We equip and run X-ray rooms in clinics, and our own technicians repair them.
We need a ceiling-mounted digital X-ray system: an overhead tube, an elevating patient table and a tilting detector stand.

1. Volume: 150 systems a year.
2. Cost aim: EUR 18,000 to build, without tube, collimator, detectors and generator. Tooling may cost EUR 60,000 in all.
3. Room: ceiling at 2860 mm, with two bearer lines 1700 mm apart for M12 bolts. Together they take 350 kg. Fixed and travelling overhead structure stays within 5.0 x 3.4 m.
4. The tube travels at least 2.9 m along the room and 1.8 m across it.
5. With a level beam, the focus and the upright stand detector's centre both reach any height from 400 to 1600 mm.
6. The beam points straight down, or level to any side. With the tabletop at 750 mm, the focus can stand 1.0 m above the table's detector.
7. Units to be fitted: tube housing 150 mm across and 440 mm long, 18 kg; collimator, 7.5 kg; two flat panels of 460 x 460 x 15 mm (ISO 4090). Each panel pulls out at least 350 mm for cleaning.
8. The table carries a 225 kg patient. Its top goes down to 500 mm or lower and up to 750 mm or higher, and slides by hand 950 mm lengthwise and 220 mm crosswise.
9. The stand's detector tilts from upright to flat, and 15 degrees the other way.
10. The tube stays where it is left, and can still be lifted by hand after an emergency stop.
11. If one part of the lift fails, the tube drops 100 mm at most. A tube or table that meets someone on its way down stops and rises again.
12. Supply: 230 V, 1000 W for all movements. IEC 60601-1 applies.
13. The tube can be exchanged in the room without taking the suspension down.

## Design

**What hangs, and what lies on the table**

1. Tube and collimator weigh 25.5 kg. With clamps, console and covers I allow 40 kg for the head, centred about 320 mm from its column: 40 x 9.81 x 0.32 = 126 N m of steady bending. The patient is 225 x 9.81 = 2.2 kN, on a top that may stand 550 mm off centre.

**Crossing the ceiling on bearers that are never quite parallel**

2. Two rails carry a bridge, and a carriage runs in the bridge. Rails and beams share one 80 x 85 mm extrusion in 6063. A lighter section for the bridge would need a second die; one die serves 2 x 4.4 + 2 x 3.0 = 14.8 m per system.
3. Guiding the bridge on both rails would need a true gauge over the whole ceiling. Only the far rail guides, brakes and drives; the near wheels float. The guide rollers stand 720 mm apart, so 50 N of push at the near rail loads them with 50 x 1.7 / 0.72 = 118 N.
4. About 245 kg moves with the bridge. At 0.5 m/s2 that needs 123 N plus rolling drag; the rack drive is rated at 450 N.

**Vertical travel under a 2.86 m ceiling**

5. A rigid mast loses: for 1200 mm of travel it would rise 1200 mm above the carriage, and there is 180 mm between bridge underside and ceiling. Three telescope sections of 850 mm would just do. I take four of 700 mm, which give 3 x 500 = 1500 mm and park the focus at 1808 mm. Three sections for the same travel would be 950 mm long and park it near 1590 mm.
6. The sections are 6063 hexagons with C45 guide bars inside the outer three. The rollers on each inner section stand 147.5 mm apart, so the head's moment gives 126 / 0.1475 = 850 N at each end, shared by the rollers there.

**Balancing 630 N where no weight can travel**

7. A counterweight in the carriage has about 250 mm of height. For 1200 mm of lift it would need 4.8 times the hanging 64 kg, over 300 kg, which the bearers can't take. Two compression springs do it instead. Each pulls through a loop of rope on a 32 mm radius drum, and a spiral sheave evens out the force: 1210 x 32 / 62 = 624 N at the top, 2420 x 32 / 123 = 630 N at the bottom.
8. With one spring broken, about 315 N is missing; the lift drive is rated at 750 N. Main and safety rope have separate anchors. A centrifugal catch stops a runaway shaft through a hub that slips at 200 N m, which adds at most 200 / 0.062 = 3.2 kN to the ropes' pull. Both ropes and the catch depend on the sheave's hold on the shaft, which then carries up to 200 + 2420 x 0.032 = 277 N m. With a single cross pin, its shearing would drop the head. So there are two, at right angles, and one 8 mm spring pin alone holds about 42 kN x 0.015 m = 630 N m.
9. The ropes' pulley turns on a load pin, so the lift feels when the head rests on someone.

**A head that stays where it is left**

10. The tube stands 62 mm behind the roll axis and balances collimator and console. The roll drive then mainly meets added loads: 2 kg at the collimator's front is 2 x 9.81 x 0.281 = 5.5 N m, against 50 N m rated. Swivel is by hand, with brake and detents, which saves a drive.

**Lifting 225 kg from low down**

11. Two lifting columns would need two drives kept in step. A scissor lift needs one 15 kN actuator, which serves the cost aim. At its flattest it lifts 15 x 246 / 866 = 4.26 kN; patient and about 150 kg of table need 3.7 kN.
12. Bending in an outer arm, with the top run out lengthwise and both sides loaded alike, is (2207 x 0.95 + 1470 x 0.40) / 4 = 671 N m. At the middle bore, 66 mm deep and 20 mm thick, that is 50 MPa in S355, raised or lowered; with the top run out crosswise too, the nearer arm takes some 40% more. The combined load then stands outside the supports while the table is up, so the rollers run inside channels and the pivots are bolted.
13. The top is a 24 mm sandwich of laminate skins on foam, which lets X-rays through. Three nested steel shrouds hide the scissors. The outer one's rim is driven down to 26 mm above the floor, so it is a contact safety edge. The middle one hangs loose and comes down to 22 mm. On a foot it would stay, resting with its own weight, so its rim is a contact edge too. Under a long side its 12 kg press with at least 12 x 9.81 x 120 / 440 = 32 N, and the edge opens at 20 N.

**The stand, where weight is cheap**

14. A column has the height for a counterweight: three steel plates, 39 kg, cost less than springs. The rope grooves drive by friction and slip downward once the detector presses with at most 39 x 9.81 x (1 - 1 / 2.8) = 246 N. Whether a knee bears that has to be worked out; if not, the hoist motor needs a lower current limit on the way down.
15. The tilt drive works hardest about halfway, where some 20 kg of detector stands 216 mm from the axis and a 5 kg load 247 mm. That asks about 54 N m; the drive is rated at 75 N m.

**Power and cables that follow**

16. A 58 mm hose in two lengths carries the high-voltage pair, stator, earth, 24 V and bus cables over three trolleys to the carriage and down to the head. A 24 V, 1000 W supply in the table's base feeds a fuse block there, from which 24 V goes out in a star. The axes start in turn to stay within it.
17. Bare, a drive board's H-bridge has no way out for the heat of its steady 8 A. A soft pad of 40 x 24 x 10 mm under the board leads it into the metal behind. I allow 3 W, and 3 W x 3.5 K/W is about 10 K across the pad.

**Making 150 a year**

- Extruded: rails and beams from one die; the four telescope sections and the tabletop's side rails and cross beams from one die each. Drilled and tapped after sawing.
- Laser-cut and folded: frames, shrouds, stand, detector boxes. No tools, so most pieces go here.
- Vacuum-formed ABS with 2.5 to 3 degrees of draft: carriage and detector covers, too large for affordable moulds.
- Moulded ABS with 0.6 degrees: the small head covers and hose ports.
- Turned or milled: sheave, shafts, hubs, arm block, console frame.
- Bought: motors, bearings, racks, brakes, actuator, catch, load pin, drawer slides.
- The overhead racks' screws are M4 in 5.5 mm holes, so the two end screws together absorb 1.5 mm of pitch error.

**Assembly and service**

1. Fit guide bars and rollers, nest the telescope, set the eccentrics.
2. Fit balancer, drives and telescope in the carriage frame.
3. Fix the rails, roll in the bridge, then the carriage; close the ends.
4. Hang arm, tube, collimator and console; draw in the hoses.
5. Build the table upward from its base; fit the stand's carriage, weight and hoist.
6. To exchange a tube: run the lift to its upper end, since the springs pull upward once the weight is off. Then take off the release key (two screws), the console front (four more, from behind), the console, the covers, the collimator, the cable plugs, the earth lug and the front clamp rings.

**Check against the brief**

1. Volume: processes chosen for 150 a year.
2. Cost: neither the build nor the tooling is costed; quotes for parts, dies and moulds are needed before release. The shared profile, single table actuator, hand swivel, steel counterweight and few moulds serve it.
3. Room: met for size, about 4.42 x 3.03 m. Hung mass is estimated at 305 kg; to be weighed. A tripping catch briefly adds up to 3.2 kN, which makes about 6.2 kN against the 3.4 kN of 350 kg; the buyer has to say whether the bearers take that for a moment. If not, they must be strengthened.
4. Travel: met, 3.29 m and 2.03 m; the full length is free only where the tube passes beside the stand.
5. Heights: met, focus 308 to 1808 mm, detector 350 to 1800 mm; low down, the arm has to stand clear of the table.
6. Beam: met, 335 degrees of swivel and 320 of roll; 1.18 m above the detector.
7. Units: met; the drawers run 400 mm.
8. Table: met for travel, 450 to 850 mm, 1100 and 250 mm. The 225 kg is to be tested: the actuator has only about 15% in hand before friction, which has to be worked out. If it takes too much, the table must stop at 500 mm, where the actuator lifts 15 x 296 / 850 = 5.2 kN.
9. Tilt: met, 90 and 20 degrees.
10. Balance and hand lift: to be tested. The release key feeds the lift's clutch ahead of the emergency contactor.
11. Drop: if one of the sheave's cross pins shears, the other holds. If the main rope breaks, the safety rope takes the head; how far it drops until then is to be tested. After a broken spring or spring rope the drop is estimated at 80 mm, to be tested, as are the reversals of the tube and of the table's two moving rims. Missed under the overhanging tabletop, where nothing senses a knee. The tabletop needs contact sensing that stops and raises the table, and that doesn't show in the X-ray image. How to feel a touch anywhere on the underside, and how to bring the signal off the sliding top, has to be worked out before release. The model doesn't have this sensing yet.
12. Supply: missed as the controller is set. It starts axes in turn, but lets the 24 V load reach 42 A, or 1008 W, and the supply's losses come on top. That limit must come down by some 12%, to about 37 A. IEC 60601-1: to be tested.
13. Tube exchange: met by the order above.

Weak spots: the 3 W for a drive board's H-bridge are my allowance; its heat at a steady 8 A is to be measured. The stand's ropes can slip, so a draw-wire sensor reads the carriage itself. Below 420 mm the stand's detector may only creep while a key is held. The machine has no ingress rating; drip hoods protect the electrics in the base. IEC 60601-1 asks at least IPX1 of foot controls, so the pedals still have to pass that drip test.

design.py (build123d, millimetres) builds the pieces and their assembly, and ends with product, the parts list, where each made piece names the folder of its shop programs. Its other words: bodies: what moves as one, the first standing still; joins: how the copies of a body hold; joints: a tree, each at 0 in the pose drawn; stops: copies that meet at the end of a range; loops: pins that close a linkage; couples: gears, screws, belts and cables; followers: pushed along until they touch; springs: their two ends; cables: drawn only; order: each copy with the way it comes from, and how far; show: about six seconds of the product at work; stands: false if it is held, hung or bolted down; mounted: what a wall, door or bench holds; carries: the load of its use; yearly: how many are made in a year; spec: the ratings, loads, sizes and flows of such a product; drives: what moves each axis; tools: tool points with their payload. Part 1 of 7:

FILE: design.py
"""Ceiling-suspended digital radiography system: tube suspension, elevating table and tilting detector stand."""

from collections import defaultdict
from contextlib import contextmanager
from functools import cache
from math import acos, asin, atan2, cos, degrees, hypot, pi, radians, sin, sqrt, tan

from build123d import *


# The room: where the three units stand. They are installed in line with one another.
CEILING = 2860
BRIDGE_X, BRIDGE_Y, COLUMN_Y = -775, -65, 125
TABLE_X, TABLE_Y = -265, 600
STAND_X, STAND_Y = 1850, -70
DETECTOR_Z = 1350  # centre of the stand's detector

# Rails and beams share one profile; its channel faces inward
RAIL_L, RAIL_GAUGE, BEAM_L, BRIDGE_W = 4400, 1700, 3000, 650
PROFILE_W, PROFILE_H, RAIL_GAP = 80, 85, 10
CHANNEL = (14, 61.4)  # floor and roof of the wheels' channel
END_SCREWS = [(-28, 75), (-3, 6.5), (-32, 6)]
TROLLEY_SLOT, TOP_SLOT, TAPE_W, TAPE_SUNK = -16, (73, 81.5), 8, 1.2
GUIDE_STRIP = (6, 1.5)  # hard steel in the grooves of the far rail's two lower edges
BEAM_X = (BRIDGE_W - PROFILE_W) / 2
BEAM_Z = CEILING - 2 * PROFILE_H - RAIL_GAP  # underside of the bridge
END_PLATE_T, RAIL_END_T, RAIL_CAP_T = 6, 6, 2
BUFFER_L, CARRIAGE_BUFFER_L, BUFFER_AT = 80, 120, (22, 37.5)  # after their stroke of 25 the carriage's covers still have 15 of room
FIXING_BLOCKS, FIXING_GAP = [-2000, -1000, 0, 1000, 2000], 1

# Running gear of bridge and carriage
PLATE_T, PLATE_FACE = 6, 46  # wheel plates, and their face from the profile's middle
WHEEL_D, WHEEL_W, WHEEL_BORE, WHEEL_SPACER = 47, 14, 20, 8  # bearing 6204
WHEEL_Z = CHANNEL[0] + WHEEL_D / 2
ROLLER_D = 19
ROLLER_U = PROFILE_W / 2 + ROLLER_D / 2 + 0.2
BRIDGE_ROLLER_U, BRIDGE_ROLLER_POST = PROFILE_W / 2 - TAPE_SUNK + GUIDE_STRIP[1] + ROLLER_D / 2, 9  # set against the strips by their eccentrics
RACK_W, RACK_T, RACK_U, PINION_R = 16, 12, 14, 18  # module 1.5, 24 teeth; racks and their pinions are drawn to the pitch line
RACK_SUNK, RACK_SCREW_U, RACK_SCREW_PITCH = 8, 18, 400  # a rack lies in a groove of the channel's roof, screwed from above
RACK_HOLE, RACK_SEAT = 5.5, (9, 1.7)  # wide holes take up the pitch error between rack and profile; the heads lie in a flat groove of the top
RACK_SCREW = (4, 18)  # tightened to 1.5 N m from the middle outward, with medium thread lock
PINION_Z = CHANNEL[1] + RACK_SUNK - RACK_T - PINION_R
STRIP_W, STRIP_T, STRIP_LIP, BRAKE_Z, BRAKE_GAP = 35, 2, (2, 1.5), 36, 0.3  # the brake strip slides in behind two lips
STRIP_SCREW, OUTER_SLOT = 25, (43, 9)  # from the profile's end; height and depth of the slot that the screw lies in
MAGNET_L, MAGNET_H, MAGNET_SCREWS, BRAKE_LEAD = 100, 15.7, (-35, 35), 62
TRUCK_WHEELS, TRUCK_ROLLERS, TRUCK_BRAKES, TRUCK_MOTOR = 450, (-215, 505), (-125, 125), -385  # the hose trolleys park where the first pair of rollers ends
TRUCK_BOLTS, TRUCK_FLANGE, TRUCK_TAIL = (85, 115), 132, (TRUCK_ROLLERS[1] + 35, 90)
TROLLEYS = [(250, 2012), (1025, 2092), (1615, 2172)]  # each along the rail, and where the bridge parks it
HOSE_D, CLAMP_DROP, CLAMP_L = 58, 68, 48
GLAND_THREAD, GLAND_L, GLAND_HOLE, PLUG_WAY = 72, 14, 72.6, (50, 34)  # with its gland out, each hole passes a high-voltage plug beside the other cables

# Gear motors: diameter, length, pilot, screw circle, screw, shaft, its length and its DIN 6885 key
BIG_MOTOR = dict(d=62, length=160, pilot=32, circle=50, screw=5, shaft=12, reach=40, key=4)
SMALL_MOTOR = dict(d=42, length=108, pilot=20, circle=35, screw=4, shaft=10, reach=38, key=3)
LIFT_GEARS = dict(module=2, pinion=20, wheel=80, width=16)
TURN_GEARS = dict(module=1.5, pinion=18, wheel=90, width=15)
TURN_CENTRES = TURN_GEARS["module"] * (TURN_GEARS["pinion"] + TURN_GEARS["wheel"]) / 2
BACKLASH, GEAR_OFF = 0.15, 16  # the gears stand this far off their plate
BOARD, BOARD_HOLES, STANDOFF, SOCKET_PEGS = (104, 70, 1.6), (37, 30), 10, (6.2, 3.2)  # the pegs of Molex Mega-Fit sockets, from their pins' middle
SOCKETS = {"feed": (-20, 26), "motor": (-20.5, -26), "control": (-46, 14), "brake": (2, -27), "switches": (20, -27), "encoders": (46, -14), "bus in": (12, 27), "bus out": (46, 14)}
GROMMET, BEARING_GRIP, JOURNAL_GRIP = 12.1, 0.02, 0.01  # holes for leads; bearing seats are N7, pressed journals k5
PIN_GRIP, LEAD_IN = 0.02, 0.5  # holes for m6 dowel pins are reamed this much under size; spring pins go into drilled holes
CLINCH = {4: (5.4, 7.9, 2), 5: (6.4, 8.7, 2), 6: (8.7, 11, 4)}  # press nuts: hole, across, high
SLEEVE, WASHER = 9, (6.4, 12, 1.6)  # steel sleeves and washers carry the M6 screws through plastic covers

# Carriage: from the column's axis, at the bridge's underside
FRAME_X = BEAM_X - PLATE_FACE - PLATE_T  # inner face of the side plates
FRAME_Y, FRAME_TOP = (-520, 245), 75
CARRIAGE_WHEELS, CARRIAGE_ROLLERS, CARRIAGE_BRAKES, CARRIAGE_MOTOR = (-480, 200), (-230, 150), (-330, 0), -150
BULKHEADS, DECK_Z, FLOOR_T = (-262, 224), -5, 4
SHAFT_Y, SHAFT_Z, SHAFT_D, HOUSING_L, HOUSING_CIRCLE = -410, -105, 30, 20, 76
SHAFT_RACE = (25, 52, 15)  # bearing 6205
SHEAVE_R, SHEAVE_LEAD, SHEAVE_GROOVE, ROPE_LEAVES = (62, 123), 11, 8, 104  # the ropes' radius at the top and the bottom of the travel
SHEAVE_X, DEAD_TURNS = -8, 1.5  # the turns that stay on the sheave at the bottom of the travel
DRUM_R, DRUM_W, SPRING_ROPE = 32, 22, 4
LIFT_MOTOR, LIFT_PLATE_X = (SHAFT_Y + 60, SHAFT_Z - 80), 70  # the motor's shaft ends 4 short of the sheave
SPRING_X, SPRING_SEAT_Y, SPRING_TUBE, SPRING_CAP_CIRCLE = 168, -306, (120, 2, 559), 136
SPRING = dict(wire=10, outer=113, active_coils=20, free_length=804, longest=544)  # 1210 to 2420 N each (640 MPa), which the sheave turns into a steady 630 N
CATCH_X, CATCH, CATCH_SCREWS = -91, (110, 40), (-35, 35)  # the safety catch on the shaft: place, diameter and width, and its screws above the axis
PULLEY_AT, PULLEY_R, PULLEY_W, ROPE_X = (-33, 38), 33, 15, 8
KEEPER_GAP, PULLEY_KEEPER = 2, (28, 28)  # the keepers of sheave and pulley leave less room than a rope needs
LOAD_PIN_SEAT, LOAD_PIN_SCREW, ROPE_SWITCH_SCREWS = 12.02, (0, -18), [(-27, 25), (27, 25)]
LID_SCREWS, DECK_EARTH = [(x, y) for x in (-120, 120) for y in (FRAME_Y[0] + PLATE_T / 2, FRAME_Y[1] - PLATE_T / 2)], (-20, 170)
CARRIAGE_BOARDS = [(-150, -150), (-150, 110)]
CARRIAGE_FUSES, FUSE_SCREWS = (-150, -20), [(0, -45), (0, 45)]
BELLY, RIM, CREASE, BELLY_T, COVER_T, COVER_DRAFT = -262, -4, -115, 3.9, 3.5, 3
FLOOR_Z = BELLY + BELLY_T
BELLY_SCREWS = [(x, y) for x in (-165, 165) for y in (50, 80)]
KNOBS = [(x, 60) for x in (-170, 170)]
FLANK_SCREW, FLANK_SLEEVE, TUB_SEAM = (212, -130), 9, (65, 1.5)  # a screw behind each hose port; place and height of the seam round the tub
PORT_AT, TUB_X = (140, -188), 248
PLUG_WAYS = [(PORT_AT[0] + side * PLUG_WAY[1] / 2, PORT_AT[1]) for side in (-1, 1, 0)]  # three holes that run into one slot, under each port
HOSE_PORT, HOSE_PORT_SCREWS = (56, 46, 24), [(y, 6) for y in (-28, 0, 28)]

# Telescope: hexagons with three wide and three narrow faces
SECTIONS = [(87, 105), (69, 87), (51, 69), (33, 51)]  # from the axis to a wide and to a narrow face
SECTION_L, SECTION_WALL, CORNER_R = 700, 6, (24, 20, 16, 12)
WIDE, NARROW = (270, 30, 150), (90, 210, 330)
STAGE_STROKE, STAGE_OUT, STAGE_SHUT = 500, 141, 28
GUIDE_BAR, GUIDE_SCREWS = (19.8, 8), range(30, SECTION_L, 80)
STAGE_ROLLERS = (15, SECTION_L - STAGE_SHUT - STAGE_STROKE - ROLLER_D / 2)  # below a section's top
STAGE_SHEAVE, STAGE_SHEAVE_R = (37.5, 90), 6  # inside the middle sections: beside the guide bar, above the lower end
COVER_STRIP, COLLAR_T, ANCHOR_T, BONDING_SCREW = (16, 1.5), 6, 4, (0, 55)
HOSE_ARM, HOSE_ARM_T, HOSE_ARM_SCREWS = (100, 335), 5, [(-72, -11), (-72, 11)]  # behind the column, close to a wide face and inside the circle that the neck sweeps
HOSE_ARM_TURN, HOSE_ARM_CLAMP_AT = Rot(0, 0, WIDE[2] - 180), (-85, HOSE_ARM[1] - 20)
SECTION_Z = [DECK_Z - SECTION_L - k * (STAGE_SHUT + STAGE_OUT) for k in range(4)]  # lower ends
LIFT_RANGE = [3 * (STAGE_OUT - STAGE_STROKE), 3 * STAGE_OUT]
SHEAVE_MEAN = sum(SHEAVE_R) / 2
SHEAVE_TURNS, SHEAVE_PAID = [length / (2 * pi * SHEAVE_MEAN) for length in (3 * STAGE_STROKE, LIFT_RANGE[1])]  # in all, and as drawn
SPRING_RATIO = DRUM_R / 2 / SHEAVE_MEAN  # each spring hangs in a loop of its rope
SPRING_L = round(SPRING["longest"] - LIFT_RANGE[1] * SPRING_RATIO)

# Head: from where the swivel and roll axes cross
FLANGE_Z, FLANGE_D = (73, 83), 130
BLOCK_X, BLOCK_Y, BLOCK_Z = 45, (-85, 65), (-45, 57)
RACE = (30, 55, 13)  # bearing 6006
RACE_SEAT = RACE[1] - BEARING_GRIP
THRUST, THRUST_Z, NUT = (30, 47, 11), -10, (30, 44, 10.7)  # bearing 51106, lock nut GUK 30
NUT_ROOM = 62  # round each lock nut, for its socket of 58
STOP_R, STOP_PIN, STOP_ANGLE = 37, 8, 122.5
DETENT_Z, DETENT_D, DETENT_PLUNGER = 15, 8.5, (16, 2, 33)  # thread, pitch and length; the pair lets go at about 6 N m
RING_BRAKE, RING_BRAKE_CIRCLE = (90, 130), 110
ROLL_RANGE, ROLL_STOP = [-200, 120], (49.5, 135)  # the fixed pin's radius and angle
AXLE_BOLTS = [(x, z) for x in (-20, 20) for z in (-20, 20)]
ROLL_FACE = BLOCK_Y[0] - PLATE_T
ROLL_MOTOR_ANGLE, READER_ANGLE, READER_HOLES = -27, 150, [(78, -10), (78, 10)]
PINION_RACE, STEADY_Z = (17, 26, 5), PLATE_T + GEAR_OFF + TURN_GEARS["width"] + 1  # bearing 6803 on the roll pinion's end, and how far it stands from the motor's face
STEADY_SEAT, STEADY_SCREWS = PINION_RACE[1] - BEARING_GRIP, [(-1, -22.5), (-1, 22.5)]  # from the pinion's axis, along and across the line of centres
HUB_Y, HUB_D, HUB_CIRCLE = (ROLL_FACE - GEAR_OFF - TURN_GEARS["width"], -215), 84, 73
CRADLE_T, RING_T, RING_Z, RING_DEPTH, RING_BOLT, RING_SCREW = 12, 12, 70, 93, 90, 30
TUBE_X, TUBE_Y, TUBE_D, TUBE_L = -62, HUB_Y[1] - CRADLE_T - RING_DEPTH, 150, 440  # the tube stands behind the roll axis, and so balances collimator and console
HORN_ANGLE, HORN_R, HORN_Z, HORN_D = 131, 84, 145, 46  # the sockets of the high-voltage plugs
TUBE_TERMINALS = (150, 78, (-22, 22))  # angle, radius, and heights of the stator's socket and the earth boss
PORT_SCREW_X, COLLIMATOR = TUBE_X + 122, (TUBE_X + 133, TUBE_X + 343, 104, 112)
NECK_X, NECK_Y, NECK_Z, NECK_HOSE_Y, SHELL_T = (TUBE_X - 113, 102), (HUB_Y[1], ROLL_FACE - 23), 102, -160, 3
NECK_SCREWS = [(x, z) for x in (-60, 28) for z in (-45, 45)]
ARM_COVER_SCREWS, ARM_TOP_SCREWS, ARM_COVER_POST = [(-34, 48), (34, 48)], [(-34, -75), (34, -75)], 20
SWIVEL_SENSOR_SCREWS = [(-38, 0), (38, 0)]
ARM_COVER = dict(half=99, top=82, front=ROLL_FACE - 15, back=178, shoulder=90)
MOULD_DRAFT = 0.6
SLOPE = tan(radians(MOULD_DRAFT))
# Rows of the tube cover: height, half width, half depth, corner radius
TUBE_COVER = [(100, 111, 118, 24), (245, 100, 106, 34)]
CONSOLE_X, CONSOLE_Z, CONSOLE_BACK, CONSOLE_T, CONSOLE_FLOOR = (TUBE_X - 165, TUBE_X + 370), 168, TUBE_Y - 138, 50, 6
WINDOW_X, WINDOW_Z, SCREEN_X, SCREEN = (TUBE_X + 193, TUBE_X + 330), 139, TUBE_X + 22, (185, 246)
BUTTONS, GLASS_T = [(TUBE_X + 161, z) for z in (-128, 128)], 3
GLASS_POSTS = [(TUBE_X + x, side * z) for x, z in ((-127, 120), (138, 139)) for side in (-1, 1)]  # where a driver reaches the console's back
RELEASE_X, RELEASE_SCREWS = WINDOW_X[1] + 9, (-46, 46)
KEY_GROOVE, KEY_WAY = (5, 4), [(TUBE_X + 152, WINDOW_Z + 6), (RELEASE_X + 6, WINDOW_Z + 6, 45), (RELEASE_X + 6, 20)]  # the release key's lead lies under the glass

# Table: from the middle of its foot
TIERS = {"lower": (1320, 610, 8, 268), "middle": (1360, 650, 200, 460), "upper": (1400, 690, 436, 737)}  # length, depth, from, to
TIER_T, TIER_SIDE_T, TIER_R, TIER_SEAM, TIER_LAP = 1.2, 2, 25, 185, 213
TABLE_STROKE, MIDDLE_DROP, HOOK_Z = 400, 168, 438
SAFETY_EDGE = (10, 10)  # wide and high: the rims of the upper and the middle tier, which stop the descent at a touch
FOOT_T, FOOT_X, FOOT_Y = 8, (520, 650), 302
FRAME_RAIL, FRAME_RAIL_STOCK, FRAME_RAIL_L, FRAME_Y_OUT = (60, 40, 6), (60, 40, 8), 1290, 270  # steel channel, milled inside as the rollers' track
ARM_PIVOTS, ARM, ARM_Y, PIVOT_X = 900, (50, 20), (186, 208), -400  # scissors
ARM_BELLY, ARM_CLAMPS = (80, 66), (-390, -60, 60, 390)  # depth of inner and outer arm at the middle pivot; holes that hold them down for boring
PIVOT_Z = (FOOT_T + FRAME_RAIL[0] / 2, 684)
SCISSOR_RISE = PIVOT_Z[1] - PIVOT_Z[0]
SCISSOR_SPAN = [sqrt(ARM_PIVOTS ** 2 - h ** 2) for h in (SCISSOR_RISE, SCISSOR_RISE - TABLE_STROKE)]
SCISSOR_SHAFT, SCISSOR_BUSH, SCISSOR_ROLLER = (40, 25), (25, 28), 47.6
FRAME_Z = PIVOT_Z[1] + FRAME_RAIL[0] / 2  # top of the lift frame
TIE_BAR, TIE_BAR_X, TABLE_DECK_T = (60, 20), 615, 3
TABLE_DECK_Z = FRAME_Z + TIE_BAR[1] + TABLE_DECK_T
CHEEK_SCREWS, CHEEK_T, CHEEK_X = [(630, -150), (630, 150)], 6, 700
DECK_SCREWS, DECK_SCREW_Z = (-140, 140), 712
TOP, TOP_AT, TOP_TRAVEL, TOP_Z = (2200, 810), (-45, -40), (1100, 250), 850
CROSS_BEAM, CROSS_BEAM_Z, CHEEK_NOSE = (45, 36, 780), 769, 380
GROOVE_H, GROOVE_DEPTH, SIDE_RAIL_W, SIDE_RAIL_Z, TOP_STRIP_T = 22.4, 19, 60, 810, 4
TRACK_STRIP = (14, 1.5)  # hard steel on roof and floor of each groove, for the rollers
LONG_BAR, LONG_ROLLER_Z, TOP_STOP, STOP_PAD, BEAM_CAP_T = (25, 22, 1366), 827, 20, 10, 6
BAR_FOOT, BAR_FOOT_SCREWS = (40, 84, 8), (-26, -58)  # under each end of a long bar; its screws, from the bar's middle
TOP_ROLLER_STUD, TOP_ROLLER_SHANK, SHANK_SEAT, SHANK_ROOM = 20, 10, 8.02, 11  # KR 19: its stud, the plain part of it, and the reamed seat that this takes before a thread or nut
GUIDE_ROLLER_D, LONG_GUIDES, CROSS_GUIDES = 13, (-370, 370), (-198, 198)  # upright rollers run on the brake strips
PANEL_Z, PANEL_T, PANEL_LAP = 841.5, 6, 20  # the top's edge, in its side rail
SKIN_T, CORE, CORE_Z, CORE_LAP = 2, (2000, 630), 825.5, 30  # two skins on a foam core, which laps under a solid rim
RAIL_SCREWS = [181 * k - 995.5 for k in range(12)]
CROSS_ROLLERS = [s * y for s in (-1, 1) for y in (150, (CROSS_BEAM[2] - TOP_TRAVEL[1] - ROLLER_D) / 2 - STOP_PAD)]
LONG_ROLLERS = [s * x for s in (-1, 1) for x in (260, 470, (TOP[0] - TOP_TRAVEL[0] - ROLLER_D) / 2 - TOP_STOP - STOP_PAD)]
LONG_BRAKES, CROSS_BRAKES = (-120, 120), (-70, 70)
CROSS_BEAM_X = CHEEK_X - CHEEK_T - 1 - CROSS_BEAM[0] / 2
LONG_BAR_Y = TOP[1] / 2 - SIDE_RAIL_W - 1 - LONG_BAR[0] / 2
BUCKY_X, BUCKY_LIMITS, BUCKY_MOTOR_X = -90, (-330, 270), 283
GUIDE_Y, GUIDE_L, GUIDE_H, GUIDE_X, GUIDE_BLOCKS, GUIDE_BLOCK_L = 250, 960, 28, -30, 140, 61.4  # profile rail 15
GUIDE_HOLES = [GUIDE_X + 30 + 60 * k - GUIDE_L / 2 for k in (0, 3, 6, 8, 10, 12, 15)]  # of the rail's sixteen
BUCKY_Z = FRAME_Z + GUIDE_H
DETECTOR_RACK_L, RACK_BLOCKS, RACK_BLOCK_T = 800, (-360, -120, 120, 360), 12  # the rack stands on blocks on the rear lift rail
STOP_BUTTON, TOP_WAY = (-672, 753), (598, -305)
PEDALS = [(-361, 296), (-105, 204), (105, 204), (361, 296)]  # middle and width
PEDAL_LUGS, PEDAL_ROD, PEDAL_TILT, PEDAL_SPRING_Y = (-512, -210, 0, 210, 512), (-286, 23), 4, -375
PEDAL_PATH = [(-272, 7.5), (-352, 7.5), (-352, 42), (-395, 42), (-440, 11.5)]  # the tread's edge lands on the floor
SUPPLY_AT, CONTACTOR_AT, MAINS_AT, TABLE_EARTH, TABLE_BOARDS = (-572, -55), (-572, 130), (-538, 88), (-610, 88), [(570, -90), (570, 90)]
TABLE_FUSES, HOOD, HOOD_POSTS = (570, 0), ((506, 628), 202), [(570, -192), (570, 192)]
DUCT_X, DUCT_Y = (535, 615), (134, 162)  # the floor duct opens through the foot plate, beyond the sliding shaft's reach
TRAY, TRAY_T, TRAY_SCREWS = (545, 180, 20), 2, [(605, -100), (605, 100)]  # above the scissors: half length and half width of its walls, and their height
TRAY_INLETS = [(-500, y) for y in (-150, -125, -100, -75)]
CONDUIT_D, CLIP_T, CLIP_TAB, TRAY_CLIP, PAN_CLIP = 21, 1.2, 19, (100, -80), (130, 100)  # the detector's leads roll in a flat loop between two clips
RACK_GUARD, RACK_GUARD_T, RACK_GUARD_SCREWS = ((-235, 606), (274, 310, 335), 44.5), 1.5, [(x, 324) for x in (-200, 185, 570)]  # ends; lip, web and foot; height

# Detector box of table and stand: from the middle of its underside; the drawer pulls toward -y
BOX, BOX_T, BOX_LIP = (510, 540, 56), 2, 42
DRAWER_Z, DRAWER_FRONT, FASCIA_SCREWS = 29, -284, [(-115, 48), (115, 48)]
RUNNER_SCREWS, RUNNER_SCREW_Z = (-220, -40, 140), 20
SLIDE, SLIDE_Y, DRAWER_TRAVEL = (12.7, 27), (-265, 250), 400  # ball slide of the 12.7 mm series: section, and ends of its inner member
FLAT_PANEL, GRID = (460, 460, 15), (490, 480, 4)  # ISO 4090 panel for a 430 x 430 field
PANEL_SCREWS = [(x, y) for x in (-200, 200) for y in (-200, 200)]
GRID_SCREWS = [(x, y) for x in (-234, 234) for y in (-200, 200)]
BLOCK_SCREWS = [(x + dx, y) for x in (-GUIDE_BLOCKS, GUIDE_BLOCKS) for dx in (-13, 13) for y in (13 - GUIDE_Y, GUIDE_Y - 13)]
SIDE_SCREWS = {"handle": (-250, -180), "motor": (170, 245)}
SIDE_SCREW_Z, PANEL_LEAD = 32, (60, 167)
DOCK, DOCK_Y, DOCK_SCREW_X = (40, 22), 246, 13  # the panel's plug and socket: width and depth, where they meet, and their screws

# Stand: from the middle of the column's front, on the floor; it faces -x
COLUMN, COLUMN_T, COLUMN_TOP, STAND_H = (190, 230), 3, 1985, 2150
STAND_FOOT, STAND_FOOT_T, STAND_TOP_T, LID_T = ((-60, 250), 170), 6, 10, 12
SLOT_Y, STAND_LIMITS, STAND_EARTH = (56, 64), (350, 1800), (225, -40)
TRACK, TRACK_X, WEIGHT_X, WEIGHT = (60, 30, 6), 50, 145, (216, 406, 20)  # the weight matches the carriage with its detector
ARM_PLATE_Y, STAND_WHEELS, STAND_SPACER = 57, 135, 25
SPINE_X, SPINE_ROLLERS = 84, (-235, 75)
SPINE_Z = (STAND_FOOT_T + BUFFER_L - STAND_LIMITS[0], COLUMN_TOP - BUFFER_L - STAND_LIMITS[1])
HOIST_AT, HOIST_R, STAND_ROPE_Y, STAND_BUFFER = (95, 2066), 50, 30, (96, -80)
HOIST_MOTOR_ANGLE, TILT_MOTOR_ANGLE = 30, -45
HEIGHT_WIRE_X, HEIGHT_SENSOR_SCREWS = 40, [(20, -26), (20, 26)]  # a draw-wire sensor reads the carriage itself, whatever the ropes slip
STAND_RACE = (20, 37, 9)  # flanged bearing 6904
STAND_SEAT = STAND_RACE[1] - BEARING_GRIP
TILT_AT, NOSE_R, ARM_HALF_H, TILT_RANGE = (-225, 150), 85, 235, [-20, 90]
ARM_POSTS, BAND_SCREWS = [(-40, -190), (-40, 190), (-145, -120)], (-40, -130)
LUG_Y, LUG_T, LUG_REACH = COLUMN[1] / 2 + 25, 12, NOSE_R + 28  # at every tilt the housing leaves 28 for fingers, and the lugs 25
LUG_TAIL, LUG_RIB = 405, (48, 22)  # each lug runs down the housing's back as a rib: its length, and its depth at root and tip
LUG_SCREWS = [(TILT_AT[1] + dx, y) for dx in (45, -45, -160, -275, 20 - LUG_TAIL) for y in (-LUG_Y - LUG_T / 2, LUG_Y + LUG_T / 2)]
HOUSING, HOUSING_CROWN = (566, 576, 80), 16
COVER_BLOCKS = [(x, y) for x in (-266, 266) for y in (-110, 110)]
HANDLE, HANDLE_Z = (360, 85, 28), -24  # centres, stand-off, diameter
REAR_SCREWS = [(y, z) for y in (-95, 95) for z in [(STAND_FOOT_T + COLUMN_TOP) / 2 + 460 * k for k in range(-2, 3)]]
REAR_BOX, REAR_BOX_Z, STAND_BOARDS, REAR_POSTS = (125, 190, 330), 1175, [(0, -70), (0, 70)], (-135, 135)
LID_HOLE, BACK_HOLE_Y, TOP_HOLE, ARM_HOLE = (45, 35), 60, (172, 70), (-95, 120)  # cable ways
FOOT_HOLE, DIVIDER, LOOP_AT = (178, 66), (110, 1.2, (100, 1890)), (100, 12, 750)  # a sheet parts the carriage's cable loop from the counterweight
BRACKET_SCREWS, REMOTE_AT = [(22, 1825), (22, 1860)], (268, 1130)

X, Y, Z = Vector(1, 0, 0), Vector(0, 1, 0), Vector(0, 0, 1)
CUT, FOOT = Mode.SUBTRACT, (Align.CENTER, Align.CENTER, Align.MIN)
PITCH = {3: 0.5, 4: 0.7, 5: 0.8, 6: 1, 8: 1.25, 10: 1.5, 12: 1.75}
CLEAR = {3: 3.4, 4: 4.5, 5: 5.5, 6: 6.6, 8: 9, 10: 11, 12: 12.5}
SIDES = (-1, 1)


# ---- Features: each adds to, or cuts from, the part that is being built

def on(point=(0, 0, 0), axis=Z, spin=0):
    """The place at a point whose z runs along the axis."""
    axis = Vector(axis).normalized()
    across = Y if abs(axis.X) > 0.99 else X - axis * axis.X
    return Plane(point, across, axis).location * Rot(0, 0, spin)


def polar(r, angle, centre=(0, 0)):
    return centre[0] + r * cos(radians(angle)), centre[1] + r * sin(radians(angle))


def circle_of(d, centre=(0, 0), turn=0):
    """Four screws on a circle."""
    return [polar(d / 2, turn + 45 + 90 * k, centre) for k in range(4)]


def corners_of(half, centre=(0, 0)):
    return [(centre[0] + i * half[0], centre[1] + j * half[1]) for i in SIDES for j in SIDES]


def at_x(x, points):
    return [(x, u, v) for u, v in points]


def at_y(y, points):
    return [(u, y, v) for u, v in points]


def at_z(z, points):
    return [(u, v, z) for u, v in points]


def rect(us, vs, r=0):
    return [(us[0], vs[0], r), (us[1], vs[0], r), (us[1], vs[1], r), (us[0], vs[1], r)]


def about(half):
    return -half, half


def shifted(points, by, closed):
    """The corners of a line of straights moved to its left, each with the way it turns (1 left, -1 right)."""
    ways = [(Vector(*b[:2]) - Vector(*a[:2])).normalized() for a, b in zip(points, points[1:] + points[:closed])]
    pairs = zip(ways[-1:] + ways, ways) if closed else zip(ways[:1] + ways, ways + ways[-1:])
    return [(Vector(*p[:2]) + Z.cross(a + b) * (by / (1 + a.dot(b))), (a.cross(b).Z > 1e-9) - (a.cross(b).Z < -1e-9)) for p, (a, b) in zip(points, pairs)]


def outline(points, inset=0):
    """A sketch from corners (u, v) or (u, v, radius); with an inset they run anticlockwise."""
    corners = shifted(points, inset, True)
    with BuildSketch() as sketch:
        Polygon(*[(p.X, p.Y) for p, _ in corners], align=None)
        for (p, turn), given in zip(corners, points):
            if len(given) > 2 and given[2] and given[2] - turn * inset > 0:
                fillet(sketch.vertices().sort_by_distance(p)[0], given[2] - turn * inset)
    return sketch.sketch


def folded(path, t, r):
    """The corners of a folded sheet's section: the path is one face, the metal lies to its left, r is the inner radius."""
    radii = [p[2] if len(p) > 2 else r for p in path]
    other = shifted(path, t, False)
    near = [(*p[:2], abs(turn) * (k + t * (turn > 0))) for p, k, (_, turn) in zip(path, radii, other)]
    far = [(p.X, p.Y, abs(turn) * (k + t * (turn < 0))) for k, (p, turn) in zip(radii, other)]
    return near + far[::-1]


def prism(points, span, plane=Plane.XY, mode=Mode.ADD, inset=0):
    """An outline on the plane, extruded over a span of the third coordinate."""
    way = plane.z_dir * sum(plane.z_dir)
    extrude(plane.offset(min(span) * sum(plane.z_dir)) * outline(points, inset), abs(span[1] - span[0]), dir=way, mode=mode)


def tapered(points, start, length, plane=Plane.XY, mode=Mode.ADD, inset=0):
    """An outline that far along the plane's normal, extruded with a mould's draft."""
    extrude(plane.offset(start) * outline(points, inset), length, taper=MOULD_DRAFT, mode=mode)


def block(xs, ys, zs, mode=Mode.ADD):
    with Locations((sum(xs) / 2, sum(ys) / 2, sum(zs) / 2)):
        Box(*(abs(b - a) for a, b in (xs, ys, zs)), mode=mode)


def pegs(d, points, axis, length, mode=Mode.ADD):
    with Locations(*[on(p, axis) for p in points]):
        Cylinder(d / 2, length, align=FOOT, mode=mode)


def rod(d, z0, z1, mode=Mode.ADD):
    pegs(d, [(0, 0, z0)], Z, z1 - z0, mode)


def turned(profile, mode=Mode.ADD):
    """An outline of (radius, z), revolved about z."""
    revolve(Plane.XZ * outline(profile), Axis.Z, mode=mode)


def holes(d, points, axis, depth):
    pegs(d, points, axis, depth, CUT)


def pin_holes(d, points, axis, depth):
    holes(d - PIN_GRIP, points, axis, depth)


def tapped(d, points, axis, depth):
    """Blind threads; the core hole runs two pitches further."""
    holes(d, points, axis, depth)
    holes(d - PITCH[d], points, axis, depth + 2 * PITCH[d])


def countersunk(d, points, axis, depth):
    """Clearance holes for ISO 10642 heads."""
    holes(CLEAR[d], points, axis, depth)
    with Locations(*[on(p, axis) for p in points]):
        Cone(1.12 * d, d / 2, 0.62 * d, align=FOOT, mode=CUT)


def lead_in(d, points, axis):
    """The chamfer at the mouth of a press seat."""
    with Locations(*[on(p, axis) for p in points]):
        Cone(d / 2 + LEAD_IN, d / 2, LEAD_IN, align=FOOT, mode=CUT)


def hexagon(across, z0, z1, mode=Mode.ADD):
    prism([polar(across / sqrt(3), 60 * k) for k in range(6)], (z0, z1), mode=mode)


def motor_seat(motor, centre, place, face, axis, t, turn=0):
    """Pilot and screw holes for a gear motor behind a plate; place is at_x, at_y or at_z, and the axis points into the plate."""
    holes(motor["pilot"] + 0.5, place(face, [centre]), axis, t)
    countersunk(motor["screw"], place(face, circle_of(motor["circle"], centre, turn)), axis, t)


def teeth(module, count, z0, z1):
    """Involute teeth of 20 degrees, the first on +x."""
    pitch, involute = module * count / 2, lambda a: tan(a) - a
    base, tip, root = pitch * cos(radians(20)), pitch + module, pitch - 1.25 * module
    half = lambda r: degrees((pi * module / 2 - BACKLASH) / (2 * pitch) + involute(radians(20)) - involute(acos(min(base / r, 1))))
    low = max(base, root)
    with BuildSketch() as sketch:
        with BuildLine():
            for k in range(count):
                middle, step = 360 * k / count, 360 / count
                for side in SIDES:
                    ThreePointArc(*[polar(r, middle + side * half(r)) for r in (low, (low + tip) / 2, tip)])
                    if root < low:
                        Line(*[polar(r, middle + side * half(low)) for r in (root, low)])
                Line(*[polar(tip, middle + side * half(tip)) for side in SIDES])
                Line(polar(root, middle + half(low)), polar(root, middle + step - half(low)))
        make_face()
    extrude(Plane.XY.offset(z0) * sketch.sketch, z1 - z0, dir=Z)


# ---- Standard parts

BUTTON_HEAD = {3: (5.7, 1.65, 2), 4: (7.6, 2.2, 2.5), 5: (9.5, 2.75, 3), 6: (10.5, 3.3, 4), 8: (14, 4.4, 5)}  # across, high, key
LOW_HEAD = {4: (8, 1.5, 2)}  # across, high, key
CAP_HEAD = {4: (7, 3), 5: (8.5, 4), 6: (10, 5), 8: (13, 6), 10: (16, 8)}  # across, key
NUTS = {6: (10, 5.2, 7), 8: (13, 6.8, 9.2), 10: (16, 8.4, 11.4), 12: (18, 10.8, 14.4)}  # across flats, height of the hexagon, height in all


def make_cap_screw(d, length):
    across, key = CAP_HEAD[d]
    with BuildPart() as screw:
        turned([(0, -length), (d / 2, -length), (d / 2, 0), (across / 2, 0), (across / 2, 0.9 * d), (across / 2 - 0.1 * d, d), (0, d)])
        hexagon(key, 0.45 * d, d, CUT)
    return screw.part


def make_button_screw(d, length):
    across, high, key = BUTTON_HEAD[d]
    with BuildPart() as screw:
        turned([(0, -length), (d / 2, -length), (d / 2, 0), (across / 2, 0), (across / 2, 0.2 * high), (0.4 * across, 0.7 * high), (0.62 * key, high), (0, high)])
        hexagon(key, 0.3 * high, high, CUT)
    return screw.part


def make_low_head_screw(d, length):
    across, high, key = LOW_HEAD[d]
    with BuildPart() as screw:
        turned([(0, -length), (d / 2, -length), (d / 2, 0), (across / 2, 0), (across / 2, high, 0.4), (0, high)])
        hexagon(key, high - key, high, CUT)
    return screw.part


def make_sunk_screw(d, length):
    with BuildPart() as screw:
        turned([(0, -length), (d / 2, -length), (d / 2, -0.62 * d), (1.12 * d, 0), (0, 0)])
        hexagon(BUTTON_HEAD[d][2], -0.4 * d, 0, CUT)
    return screw.part


def make_set_screw(d, length):
    with BuildPart() as screw:
        rod(d, -length, 0)
        hexagon(d / 2, -2, 0, CUT)
    return screw.part


def make_dowel(d, length):
    with BuildPart() as pin:
        rod(d, 0, length)
        chamfer(pin.edges().filter_by(GeomType.CIRCLE), 0.4)
    return pin.part


def make_spring_pin(d, length):
    """ISO 8752, drawn as fitted, with its slot closed"""
    r, bore = d / 2 + 0.03, 0.3 * d
    with BuildPart() as pin:
        turned([(bore, 0), (r - 0.5, 0), (r, 1.6), (r, length - 1.6), (r - 0.5, length), (bore, length)])
    return pin.part


def make_lock_nut(d):
    across, flats, high = NUTS[d]
    with BuildPart() as nut:
        hexagon(across, 0, flats)
        turned([(0, flats), (0.47 * across, flats), (0.47 * across, high - 1), (0.4 * across, high), (0, high)])
        rod(d, 0, high, CUT)
    return nut.part


def make_hex_nut(d):
    across, high, _ = NUTS[d]
    with BuildPart() as nut:
        hexagon(across, 0, high)
        rod(d, 0, high, CUT)
    return nut.part


def make_clinch_nut(d):
    hole, across, high = CLINCH[d]
    with BuildPart() as nut:
        turned([(d / 2, -0.9), (hole / 2, -0.9), (hole / 2, 0), (across / 2, 0), (across / 2, high), (d / 2, high)])
    return nut.part


def ring(bore, outer, width):
    with BuildPart() as part:
        rod(outer, 0, width)
        rod(bore, 0, width, CUT)
    return part.part


def race(bore, outer, width, play):
    """Where the inner ring meets the balls, as (radius, z)."""
    r = (bore + 0.32 * (outer - bore)) / 2 + play
    return [(r, 0.3 * width + play), (r - 1, 0.4 * width + play), (r - 1, 0.6 * width - play), (r, 0.7 * width - play)]


def inner_ring(bore, outer, width):
    groove = race(bore, outer, width, 0)
    with BuildPart() as part:
        turned([(bore / 2, 0), (groove[0][0], 0), *groove, (groove[0][0], width), (bore / 2, width)])
    return part.part


def outer_ring(bore, outer, width, flange=0):
    """A sealed ball bearing's outer ring with its balls and seals, which stand back from the faces."""
    balls, seal = race(bore, outer, width, 0.03), outer / 2 - 0.16 * (outer - bore)
    inside = balls[0][0]
    with BuildPart() as part:
        turned([(inside, 0.3), (seal, 0.3), (seal, 0), (outer / 2, 0), (outer / 2, width), (seal, width), (seal, width - 0.3), (inside, width - 0.3), *balls[::-1]])
        if flange:
            turned(rect((outer / 2, flange / 2), (width - 2, width)))
    return part.part


def make_wheel():
    """Bearing 6204-2RS, which runs on its outer ring; like the track rollers it is drawn in one piece"""
    with BuildPart() as wheel:
        add(ring(WHEEL_BORE, WHEEL_D, WHEEL_W))
        for z in (0, WHEEL_W - 0.3):
            turned(rect((14.3, 19.5), (z, z + 0.3)), CUT)
    return wheel.part


def make_wheel_spacer():
    return ring(WHEEL_BORE + 0.1, 27, WHEEL_SPACER)


def make_stand_wheel_spacer():
    return ring(WHEEL_BORE + 0.1, 27, STAND_SPACER)


def make_head_bearing_inner():
    return inner_ring(*RACE)


def make_head_bearing_outer():
    return outer_ring(*RACE)


def make_shaft_bearing_inner():
    return inner_ring(*SHAFT_RACE)


def make_shaft_bearing_outer():
    return outer_ring(*SHAFT_RACE)


def make_stand_bearing_inner():
    return inner_ring(*STAND_RACE)


def make_stand_bearing_outer():
    return outer_ring(*STAND_RACE, 40)


def make_pinion_bearing_inner():
    return inner_ring(*PINION_RACE)


def make_pinion_bearing_outer():
    return outer_ring(*PINION_RACE)


def make_steady_spacer():
    return ring(CLEAR[6], 13, STEADY_Z - PLATE_T)


def make_thrust_shaft_washer():
    return ring(THRUST[0], THRUST[1] - 0.4, THRUST[2] / 2)


def make_thrust_housing_washer():
    return ring(THRUST[0] + 2, THRUST[1], THRUST[2] / 2)


def make_shaft_nut():
    with BuildPart() as nut:
        turned([(NUT[0] / 2, 0), (19, 0), (NUT[1] / 2, 2), (NUT[1] / 2, 7), (19, 8), (19, NUT[2]), (NUT[0] / 2, NUT[2])])
        with PolarLocations(NUT[1] / 2, 4):
            Box(4, 5, NUT[2], align=FOOT, mode=CUT)
    return nut.part


def make_pulley_bush():
    return ring(12.05, 14.08, PULLEY_W)


def make_scissor_bush():
    with BuildPart() as bush:
        add(ring(SCISSOR_BUSH[0], SCISSOR_BUSH[1] + 0.06, ARM[1]))
        chamfer(bush.edges().filter_by(GeomType.CIRCLE), 0.5)
    return bush.part


def make_scissor_spacer():
    return ring(SCISSOR_SHAFT[1] + 0.2, 34, ARM_Y[1] - ARM_Y[0] - 0.2)


def make_scissor_washer():
    return ring(SCISSOR_SHAFT[1] + 0.2, 40, ARM_Y[1] - ARM_Y[0] - ARM[1] - 0.2)


SCISSOR_COLLAR, STAND_COLLAR = (SCISSOR_SHAFT[1], 40, 16), (20, 32, 14)  # DIN 705


def shaft_collar(bore, outer, width):
    with BuildPart() as collar:
        add(ring(bore, outer, width))
        holes(6, [(0, 0, width / 2)], X, outer)
    return collar.part


def make_scissor_collar():
    return shaft_collar(*SCISSOR_COLLAR)


def make_stand_collar():
    return shaft_collar(*STAND_COLLAR)


def make_washer_m6():
    return ring(*WASHER)


def make_lock_washer():
    return ring(8.7, 13.5, 2.5)


def make_roller_spacer():
    return ring(8.2, 18, SHANK_ROOM - CHEEK_T)


def make_belly_sleeve():
    return ring(6.4, SLEEVE - 0.2, BELLY_T)


def make_flank_sleeve():
    return ring(6.4, SLEEVE - 0.2, FLANK_SLEEVE)


def make_cover_sleeve():
    return ring(6.4, SLEEVE - 0.2, SHELL_T + 0.1)


def make_console_spacer():
    return ring(CLEAR[6], 16, TUBE_Y - RING_DEPTH - CONSOLE_BACK)


TUBE_COVER_POST = TUBE_COVER[0][2] - SHELL_T - RING_DEPTH
READER_POST, ARM_POST, BOX_POST = 39, COLUMN[1] / 2 - 2 - ARM_PLATE_Y - PLATE_T, REAR_BOX[0] - 1.5
POST_STUD = {3: 5, 4: 6, 5: 6, 6: 9}


def post(d, across, length):
    """A hexagon stand-off: a stud below z = 0, a tapped hole at the top."""
    with BuildPart() as part:
        hexagon(across, 0, length)
        rod(d, -POST_STUD[d], 0)
        rod(d, max(length - 3 * d, 2), length, CUT)
    return part.part


def make_board_post():
    return post(3, 5.5, STANDOFF)


def make_reader_post():
    return post(4, 7, READER_POST)


def make_arm_post():
    return post(5, 8, ARM_POST)


def make_arm_cover_post():
    return post(5, 8, ARM_COVER_POST)


def make_tube_cover_post():
    return post(6, 10, TUBE_COVER_POST)


def make_guard_post():
    return post(5, 8, GUARD_POST)


def make_box_post():
    return post(5, 8, BOX_POST)


def stud_roller(d, wide, screw, length):
    """Its stud goes down from z = 0."""
    r, collar = screw / 2, screw / 2 + 2
    with BuildPart() as roller:
        turned([(0, -length), (r, -length), (r, 0), (collar, 0), (collar, 1), (d / 2, 1), (d / 2, wide + 1), (0, wide + 1)])
        hexagon(BUTTON_HEAD[screw][2], wide - 2, wide + 1, CUT)
    return roller.part


def make_track_roller():
    return stud_roller(ROLLER_D, 9, 6, 6)


def make_eccentric_roller():
    """A key in its socket turns it against the guide bar; the eccentric is drawn in the middle of its throw"""
    return stud_roller(ROLLER_D, 9, 6, 6)

def make_bridge_roller():
    """A spanner turns its post against the rail, and a screw from below locks it; the eccentric is drawn in the middle of its throw"""
    with BuildPart() as roller:
        hexagon(13, 0, BRIDGE_ROLLER_POST)
        rod(ROLLER_D, BRIDGE_ROLLER_POST, BRIDGE_ROLLER_POST + 9)
        rod(6, 0, 12, CUT)
    return roller.part


def make_tyred_roller():
    """Drawn as the beam squeezes its tyre."""
    return stud_roller(2 * ROLLER_U - PROFILE_W, 9, 6, 6)


def make_top_roller():
    return stud_roller(ROLLER_D, 11, 8, TOP_ROLLER_STUD)


def make_guide_roller():
    return stud_roller(GUIDE_ROLLER_D, 9, 5, PLATE_T)


def make_stage_sheave():
    r = STAGE_SHEAVE_R
    with BuildPart() as sheave:
        turned([(0, -6), (2, -6), (2, 0), (4, 0), (4, 3), (r + 1, 3), (r + 1, 4.5), (r - 0.5, 5.5), (r - 0.5, 6.5), (r + 1, 7.5), (r + 1, 9), (0, 9)])
    return sheave.part


def make_rope_terminal():
    with BuildPart() as terminal:
        rod(10, -50, 16)
        rod(8, -80, -50)
    return terminal.part


def make_rope_stud():
    with BuildPart() as terminal:
        rod(6, -12, 10)
        rod(5.5, 10, 40)
    return terminal.part


def make_grommet(t):
    """Snaps into a wall from z = 0 down to -t."""
    r = GROMMET / 2 - 0.05
    with BuildPart() as grommet:
        turned([(r - 2, -t - 2), (r - 0.3, -t - 2), (r + 0.8, -t - 0.5), (r + 0.8, -t), (r, -t), (r, 0), (r + 2, 0), (r + 2, 2, 1), (r - 2, 2)])
    return grommet.part


def make_cable_gland():
    with BuildPart() as gland:
        hexagon(19, 0, 3.5)
        turned([(4, -8), (8, -8), (8, 0), (7.6, 0), (7.6, 5.5), (10.6, 5.5), (10.6, 25, 3), (4, 25)])
        rod(8, -8, 25, CUT)
    return gland.part


def make_earth_tag():
    with BuildPart() as tag:
        prism(rect((-5, 11), about(5), 4), (0, 1.7))
        pegs(5.5, [(10, 0, 2.8)], X, 8)
        rod(6.4, 0, 1.7, CUT)
    return tag.part


def make_earth_washer():
    return ring(6.4, 11, 0.7)


def make_cover_knob():
    with BuildPart() as knob:
        turned([(0, -10), (3, -10), (3, 0), (11, 0), (11, 10, 5), (0, 10)])
    return knob.part


def sprung_buffer(length):
    with BuildPart() as buffer:
        rod(6, -6, 0)
        hexagon(17, 0, length - 40)
        turned([(0, length - 40), (15, length - 40), (15, length, 4), (0, length)])
    return buffer.part


def make_buffer():
    return sprung_buffer(BUFFER_L)


def make_carriage_buffer():
    return sprung_buffer(CARRIAGE_BUFFER_L)


def bar_magnet(wide, high, screw):
    """Screwed down from behind; its sprung pole face is drawn lifted off the steel, as it stands when released."""
    with BuildPart() as magnet:
        Box(MAGNET_L, wide, high, align=FOOT)
        for side in SIDES:
            block(about(MAGNET_L / 2 - 3), (side * 0.12 * wide, side * 0.38 * wide), (high - 0.5, high), CUT)
        holes(screw, [(x, 0, 0) for x in MAGNET_SCREWS], Z, 8)
    return magnet.part


def make_travel_brake():
    return bar_magnet(28, PLATE_FACE - STRIP_T - BRAKE_GAP, 5)


def make_swivel_brake():
    with BuildPart() as brake:
        add(ring(*RING_BRAKE, MAGNET_H))
        holes(CLEAR[4], at_z(0, circle_of(RING_BRAKE_CIRCLE)), Z, MAGNET_H)
        holes(8, at_z(8, circle_of(RING_BRAKE_CIRCLE)), Z, MAGNET_H)
    return brake.part


def make_top_brake():
    return bar_magnet(18, MAGNET_H, 4)


# ---- Drive units; a motor's face lies on z = 0 and its shaft points up

def motor_case(motor):
    r, length = motor["d"] / 2, motor["length"]
    with BuildPart() as case:
        rod(motor["pilot"], 0, 2)
        for radius, z0, z1 in ((r, -0.32, 0), (r - 3, -0.44, -0.32), (r - 0.5, -0.9, -0.44), (r - 5, -1, -0.9)):  # gearbox, clutch, motor, encoder
            rod(2 * radius, z0 * length, z1 * length)
        block(about(8), (r - 9, r), (-length, -0.9 * length))  # keyed socket
        rod(motor["shaft"] + 0.1, -10, 2, CUT)
        holes(motor["screw"], at_z(0, circle_of(motor["circle"])), -Z, 12)
    return case.part


def motor_shaft(motor):
    r, key = motor["shaft"] / 2, motor["key"]
    with BuildPart() as shaft:
        rod(2 * r, -10, motor["reach"])
        block((-r - 0.38 * key, 0), about(key / 2 - 0.01), (9, motor["reach"] - 2))
    return shaft.part


def make_travel_motor():
    return motor_case(BIG_MOTOR)


def make_travel_motor_shaft():
    return motor_shaft(BIG_MOTOR)


def make_lift_motor():
    return motor_case(BIG_MOTOR)


def make_lift_motor_shaft():
    return motor_shaft(BIG_MOTOR)


def make_roll_motor():
    return motor_case(SMALL_MOTOR)


def make_roll_motor_shaft():
    return motor_shaft(SMALL_MOTOR)


def make_tilt_motor():
    return motor_case(BIG_MOTOR)


def make_tilt_motor_shaft():
    return motor_shaft(BIG_MOTOR)


def make_hoist_motor():
    return motor_case(SMALL_MOTOR)


def make_hoist_motor_shaft():
    return motor_shaft(SMALL_MOTOR)


def make_detector_motor():
    return motor_case(SMALL_MOTOR)


def make_detector_motor_shaft():
    return motor_shaft(SMALL_MOTOR)


SET_SCREW_Z = 14  # from the motor's face


def keyway_reach(motor):
    return motor["shaft"] / 2 + 0.45 * motor["key"]


def keyed_bore(motor, top, play=0):
    """The key drives; a set screw opposite keeps the pinion in place."""
    rod(motor["shaft"] + play, 8, top, CUT)
    block((-keyway_reach(motor), 0), about(motor["key"] / 2), (8, top), CUT)
    holes(5, [(0, 0, SET_SCREW_Z)], X, 12)


def rack_pinion(motor, top):
    with BuildPart() as pinion:
        rod(24, 8, top)
        rod(2 * PINION_R - 0.2, top - RACK_W, top)
        keyed_bore(motor, top, 0.02)
    return pinion.part


def make_travel_pinion():
    return rack_pinion(BIG_MOTOR, PLATE_FACE + PLATE_T - RACK_U + RACK_W / 2)


def make_detector_pinion():
    return rack_pinion(SMALL_MOTOR, SMALL_MOTOR["reach"])


def strip(length, width, t):
    with BuildPart() as part:
        Box(length, width, t, align=FOOT)
    return part.part


def rack_screws(length):
    """Along a rack, from its middle."""
    spaces = length // RACK_SCREW_PITCH
    return [RACK_SCREW_PITCH * (k - spaces / 2) for k in range(spaces + 1)]


def rack(length, spots):
    """Its back lies on z = 0."""
    with BuildPart() as part:
        add(strip(length, RACK_W, RACK_T))
        holes(4, at_z(0, spots), Z, 7)
    return part.part


def make_rail_rack():
    return rack(RAIL_L - 20, [(x, RACK_U - RACK_SCREW_U) for x in rack_screws(RAIL_L - 20)])


def make_beam_rack():
    return rack(BEAM_L - 20, [(x, RACK_U - RACK_SCREW_U) for x in rack_screws(BEAM_L - 20)])


def make_detector_rack():
    return rack(DETECTOR_RACK_L, [(x, 0) for x in RACK_BLOCKS])


def make_scale_tape():
    return strip(BEAM_L - 20, TAPE_W, 1)


def make_scale_reader():
    with BuildPart() as reader:
        Box(36, 12, 4.5, align=FOOT)
        holes(3, [(-12, 0, 0), (12, 0, 0)], Z, 4.5)
    return reader.part


def make_roll_encoder_ring():
    return ring(HUB_D, HUB_D + 10, 10)


def make_roll_encoder_reader():
    with BuildPart() as reader:
        prism(rect((HUB_D / 2 + 5.5, 84), about(16), 2), (0, 10))
        holes(CLEAR[4], at_z(0, READER_HOLES), Z, 10)
    return reader.part


def make_detent_plunger():
    """Its ball, which stands 2.5 further out in a detent, is drawn pressed in"""
    d, _, length = DETENT_PLUNGER
    with BuildPart() as plunger:
        rod(d, -length - 0.5, -0.5)
        with Locations((0, 0, -5)):
            Sphere(5)
        hexagon(8, -length - 0.5, 5 - length, CUT)
    return plunger.part


def make_swivel_sensor():
    """Under the arm block; it reads the magnet on the spindle's end."""
    with BuildPart() as sensor:
        prism(rect(about(BLOCK_X), about(12), 3), (0, 12))
        rod(34, 0, 5, CUT)
        holes(CLEAR[4], at_z(0, SWIVEL_SENSOR_SCREWS), Z, 12)
    return sensor.part


def make_swivel_magnet():
    with BuildPart() as magnet:
        rod(10, 0, 2.5)
    return magnet.part


def make_height_sensor():
    """On the column's top; its wire leaves downward through the ropes' opening."""
    with BuildPart() as sensor:
        prism(rect((8, 52), (0, 44), 4), about(20), Plane.XZ)
        prism(rect((13, 27), about(32), 3), (0, 3))
        pegs(6, [(HEIGHT_WIRE_X, 0, 0)], -Z, 8)
        holes(CLEAR[4], at_z(0, HEIGHT_SENSOR_SCREWS), Z, 3)
    return sensor.part


def make_wire_end():
    with BuildPart() as end:
        hexagon(7, 0, 8)
        rod(4, -8, 0)
    return end.part


def make_actuator():
    """Along x from the eye of its case, with the motor beside the tube."""
    with BuildPart() as case:
        pegs(56, [(0, -20, 0)], Y, 40)
        prism(rect((-30, 105), about(28), 14), (26, 100), Plane.YZ)
        block((10, 30), about(20), about(18))
        pegs(54, [(100, 0, 0)], X, 420)
        pegs(55, [(100, 72, 0)], X, 170)
        holes(35.2, [(200, 0, 0)], X, 320)
        holes(SCISSOR_SHAFT[0], [(0, -20, 0)], Y, 40)
        holes(8, [(0, 0, 0)], Z, 28)
    return case.part


def make_actuator_rod():
    with BuildPart() as part:
        pegs(56, [(0, -20, 0)], Y, 40)
        pegs(35, [(-10, 0, 0)], -X, 410)
        holes(SCISSOR_SHAFT[0], [(0, -20, 0)], Y, 40)
        holes(8, [(0, 0, 0)], Z, 28)
    return part.part


def make_guide_rail():
    with BuildPart() as rail:
        prism([(-7.5, 0), (7.5, 0), (7.5, 5), (5.5, 7), (5.5, 10), (7.5, 12), (7.5, 15), (-7.5, 15), (-7.5, 12), (-5.5, 10), (-5.5, 7), (-7.5, 5)], about(GUIDE_L / 2), Plane.YZ)
        spots = [(30 + 60 * k - GUIDE_L / 2, 0, 15) for k in range(GUIDE_L // 60)]
        holes(CLEAR[4], spots, -Z, 15)
        holes(7.5, spots, -Z, 5.3)
    return rail.part


def make_guide_block():
    with BuildPart() as carriage:
        block(about(GUIDE_BLOCK_L / 2), about(17), (4.3, GUIDE_H))
        prism([(-7.55, 0), (7.55, 0), (7.55, 5), (5.55, 7), (5.55, 10), (7.55, 12), (7.55, 15.05), (-7.55, 15.05), (-7.55, 12), (-5.55, 10), (-5.55, 7), (-7.55, 5)], about(40), Plane.YZ, CUT)
        holes(4, at_z(GUIDE_H, corners_of((13, 13))), -Z, 7)
    return carriage.part


def make_hose_trolley():
    """Runs in the rail's lower slot; z = 0 is the rail's underside."""
    with BuildPart() as trolley:
        block(about(24), about(5.8), (2.5, 7.3))
        block(about(20), about(2.8), (-4, 3))
        prism(rect(about(24), about(14), 4), (-20, -3))
        rod(6, -32, -20)
    return trolley.part


def make_slot_stud():
    """A hammer-head stud in the beam's outer slot; z = 0 is the beam's face."""
    with BuildPart() as stud:
        block(about(12), about(7.5), (3, 8.5))
        rod(6, -12, 3)
    return stud.part


# ---- X-ray and electrical units

PORT_SCREWS = [-Y, Z, -Z]
PORT_D = 110
HORNS, PLUG_AXIS, PLUG_TAIL = [(*polar(HORN_R, HORN_ANGLE), z) for z in about(HORN_Z)], 18, 60
STATOR_SOCKET, TUBE_EARTH = [(*polar(TUBE_TERMINALS[1], TUBE_TERMINALS[0]), z) for z in TUBE_TERMINALS[2]]


def make_x_ray_tube():
    """Oil-filled housing along z, with two high-voltage sockets, the stator's socket, an earth boss and the port toward +x."""
    half, r, port = TUBE_L / 2, TUBE_D / 2, PORT_SCREW_X - TUBE_X
    with BuildPart() as tube:
        turned([(0, -half), (r - 12, -half, 10), (r - 8, -190), (r, -180), (r, 180), (r - 8, 190), (r - 12, half, 10), (0, half)])
        pegs(HORN_D, [(0, 0, z) for z in about(HORN_Z)], outward(HORN_ANGLE), HORN_R)
        holes(30, HORNS, -outward(HORN_ANGLE), 60)
        pegs(26, [(0, 0, z) for z in TUBE_TERMINALS[2]], outward(TUBE_TERMINALS[0]), TUBE_TERMINALS[1])
        holes(12, [STATOR_SOCKET], -outward(TUBE_TERMINALS[0]), 6)
        holes(6, [TUBE_EARTH], -outward(TUBE_TERMINALS[0]), 8)
        pegs(PORT_D, [(0, 0, 0)], X, port + 8)
        holes(50, [(port - 20, 0, 0)], X, 28)
        for way in PORT_SCREWS:
            holes(6, [X * port + way * PORT_D / 2], -way, 12)
    return tube.part


def make_high_voltage_plug():
    """Its stem goes down from z = 0, and the cable leaves toward +x; the ring nut is drawn as a thread on the stem"""
    with BuildPart() as plug:
        turned([(0, -58), (12, -58), (14, -14), (15, -14), (15, 0), (HORN_D / 2, 0), (HORN_D / 2, 6), (19, 6), (19, 2 * PLUG_AXIS - 3, 6), (0, 2 * PLUG_AXIS - 3)])
        pegs(22, [(0, 0, PLUG_AXIS)], X, PLUG_TAIL)
    return plug.part


def make_collimator():
    """Along x from the head's axis: collar, case, exit window with its accessory rails, two knobs and two keys."""
    x0, x1, half_y, half_z = COLLIMATOR
    with BuildPart() as unit:
        block((x0, x1), about(half_y), about(half_z))
        fillet(unit.edges(), 14)
        pegs(PORT_D + 12, [(PORT_SCREW_X - 9, 0, 0)], X, 22)
        holes(PORT_D + 0.1, [(PORT_SCREW_X - 9, 0, 0)], X, 17)
        for way in PORT_SCREWS:
            holes(CLEAR[6], [X * PORT_SCREW_X + way * 40], way, 25)
            holes(11, [X * PORT_SCREW_X + way * (PORT_D / 2 + 5)], way, 5)
        block((x1 - 3, x1), about(75), about(75), CUT)
        for side in SIDES:
            prism([(x1, 84 * side), (x1 + 7, 84 * side), (x1 + 7, 79 * side), (x1 + 10, 79 * side), (x1 + 10, 92 * side), (x1, 92 * side)], about(88), Plane.XZ)
        pegs(46, at_y(-half_y, [(x1 - 66, -54), (x1 - 66, 54)]), -Y, 4)
        pegs(36, at_y(-half_y, [(x1 - 66, -54), (x1 - 66, 54)]), -Y, 20)
        pegs(18, at_y(-half_y, [(x1 - 56, -14), (x1 - 56, 14)]), -Y, 3)
    return unit.part


def make_touchscreen():
    """z = 0 is the back of the console's glass."""
    with BuildPart() as screen:
        block(about(SCREEN[0] / 2 + 12), about(SCREEN[1] / 2 + 12), (-12, 0))
        block(about(SCREEN[0] / 2 - 0.3), about(SCREEN[1] / 2 - 0.3), (0, GLASS_T))
        block(about(60), about(85), (-30, -12))
    return screen.part


def make_console_button():
    with BuildPart() as button:
        turned([(0, -22), (11, -22), (11, 0), (15, 0), (15, 2), (13, 3), (11, 3), (10.5, 1.5), (0, 2)])
    return button.part


def make_release_bar():
    with BuildPart() as bar:
        prism(rect(about(9), about(54), 4), (0, 4))
        countersunk(3, [(0, y, 4) for y in RELEASE_SCREWS], -Z, 4)
    return bar.part
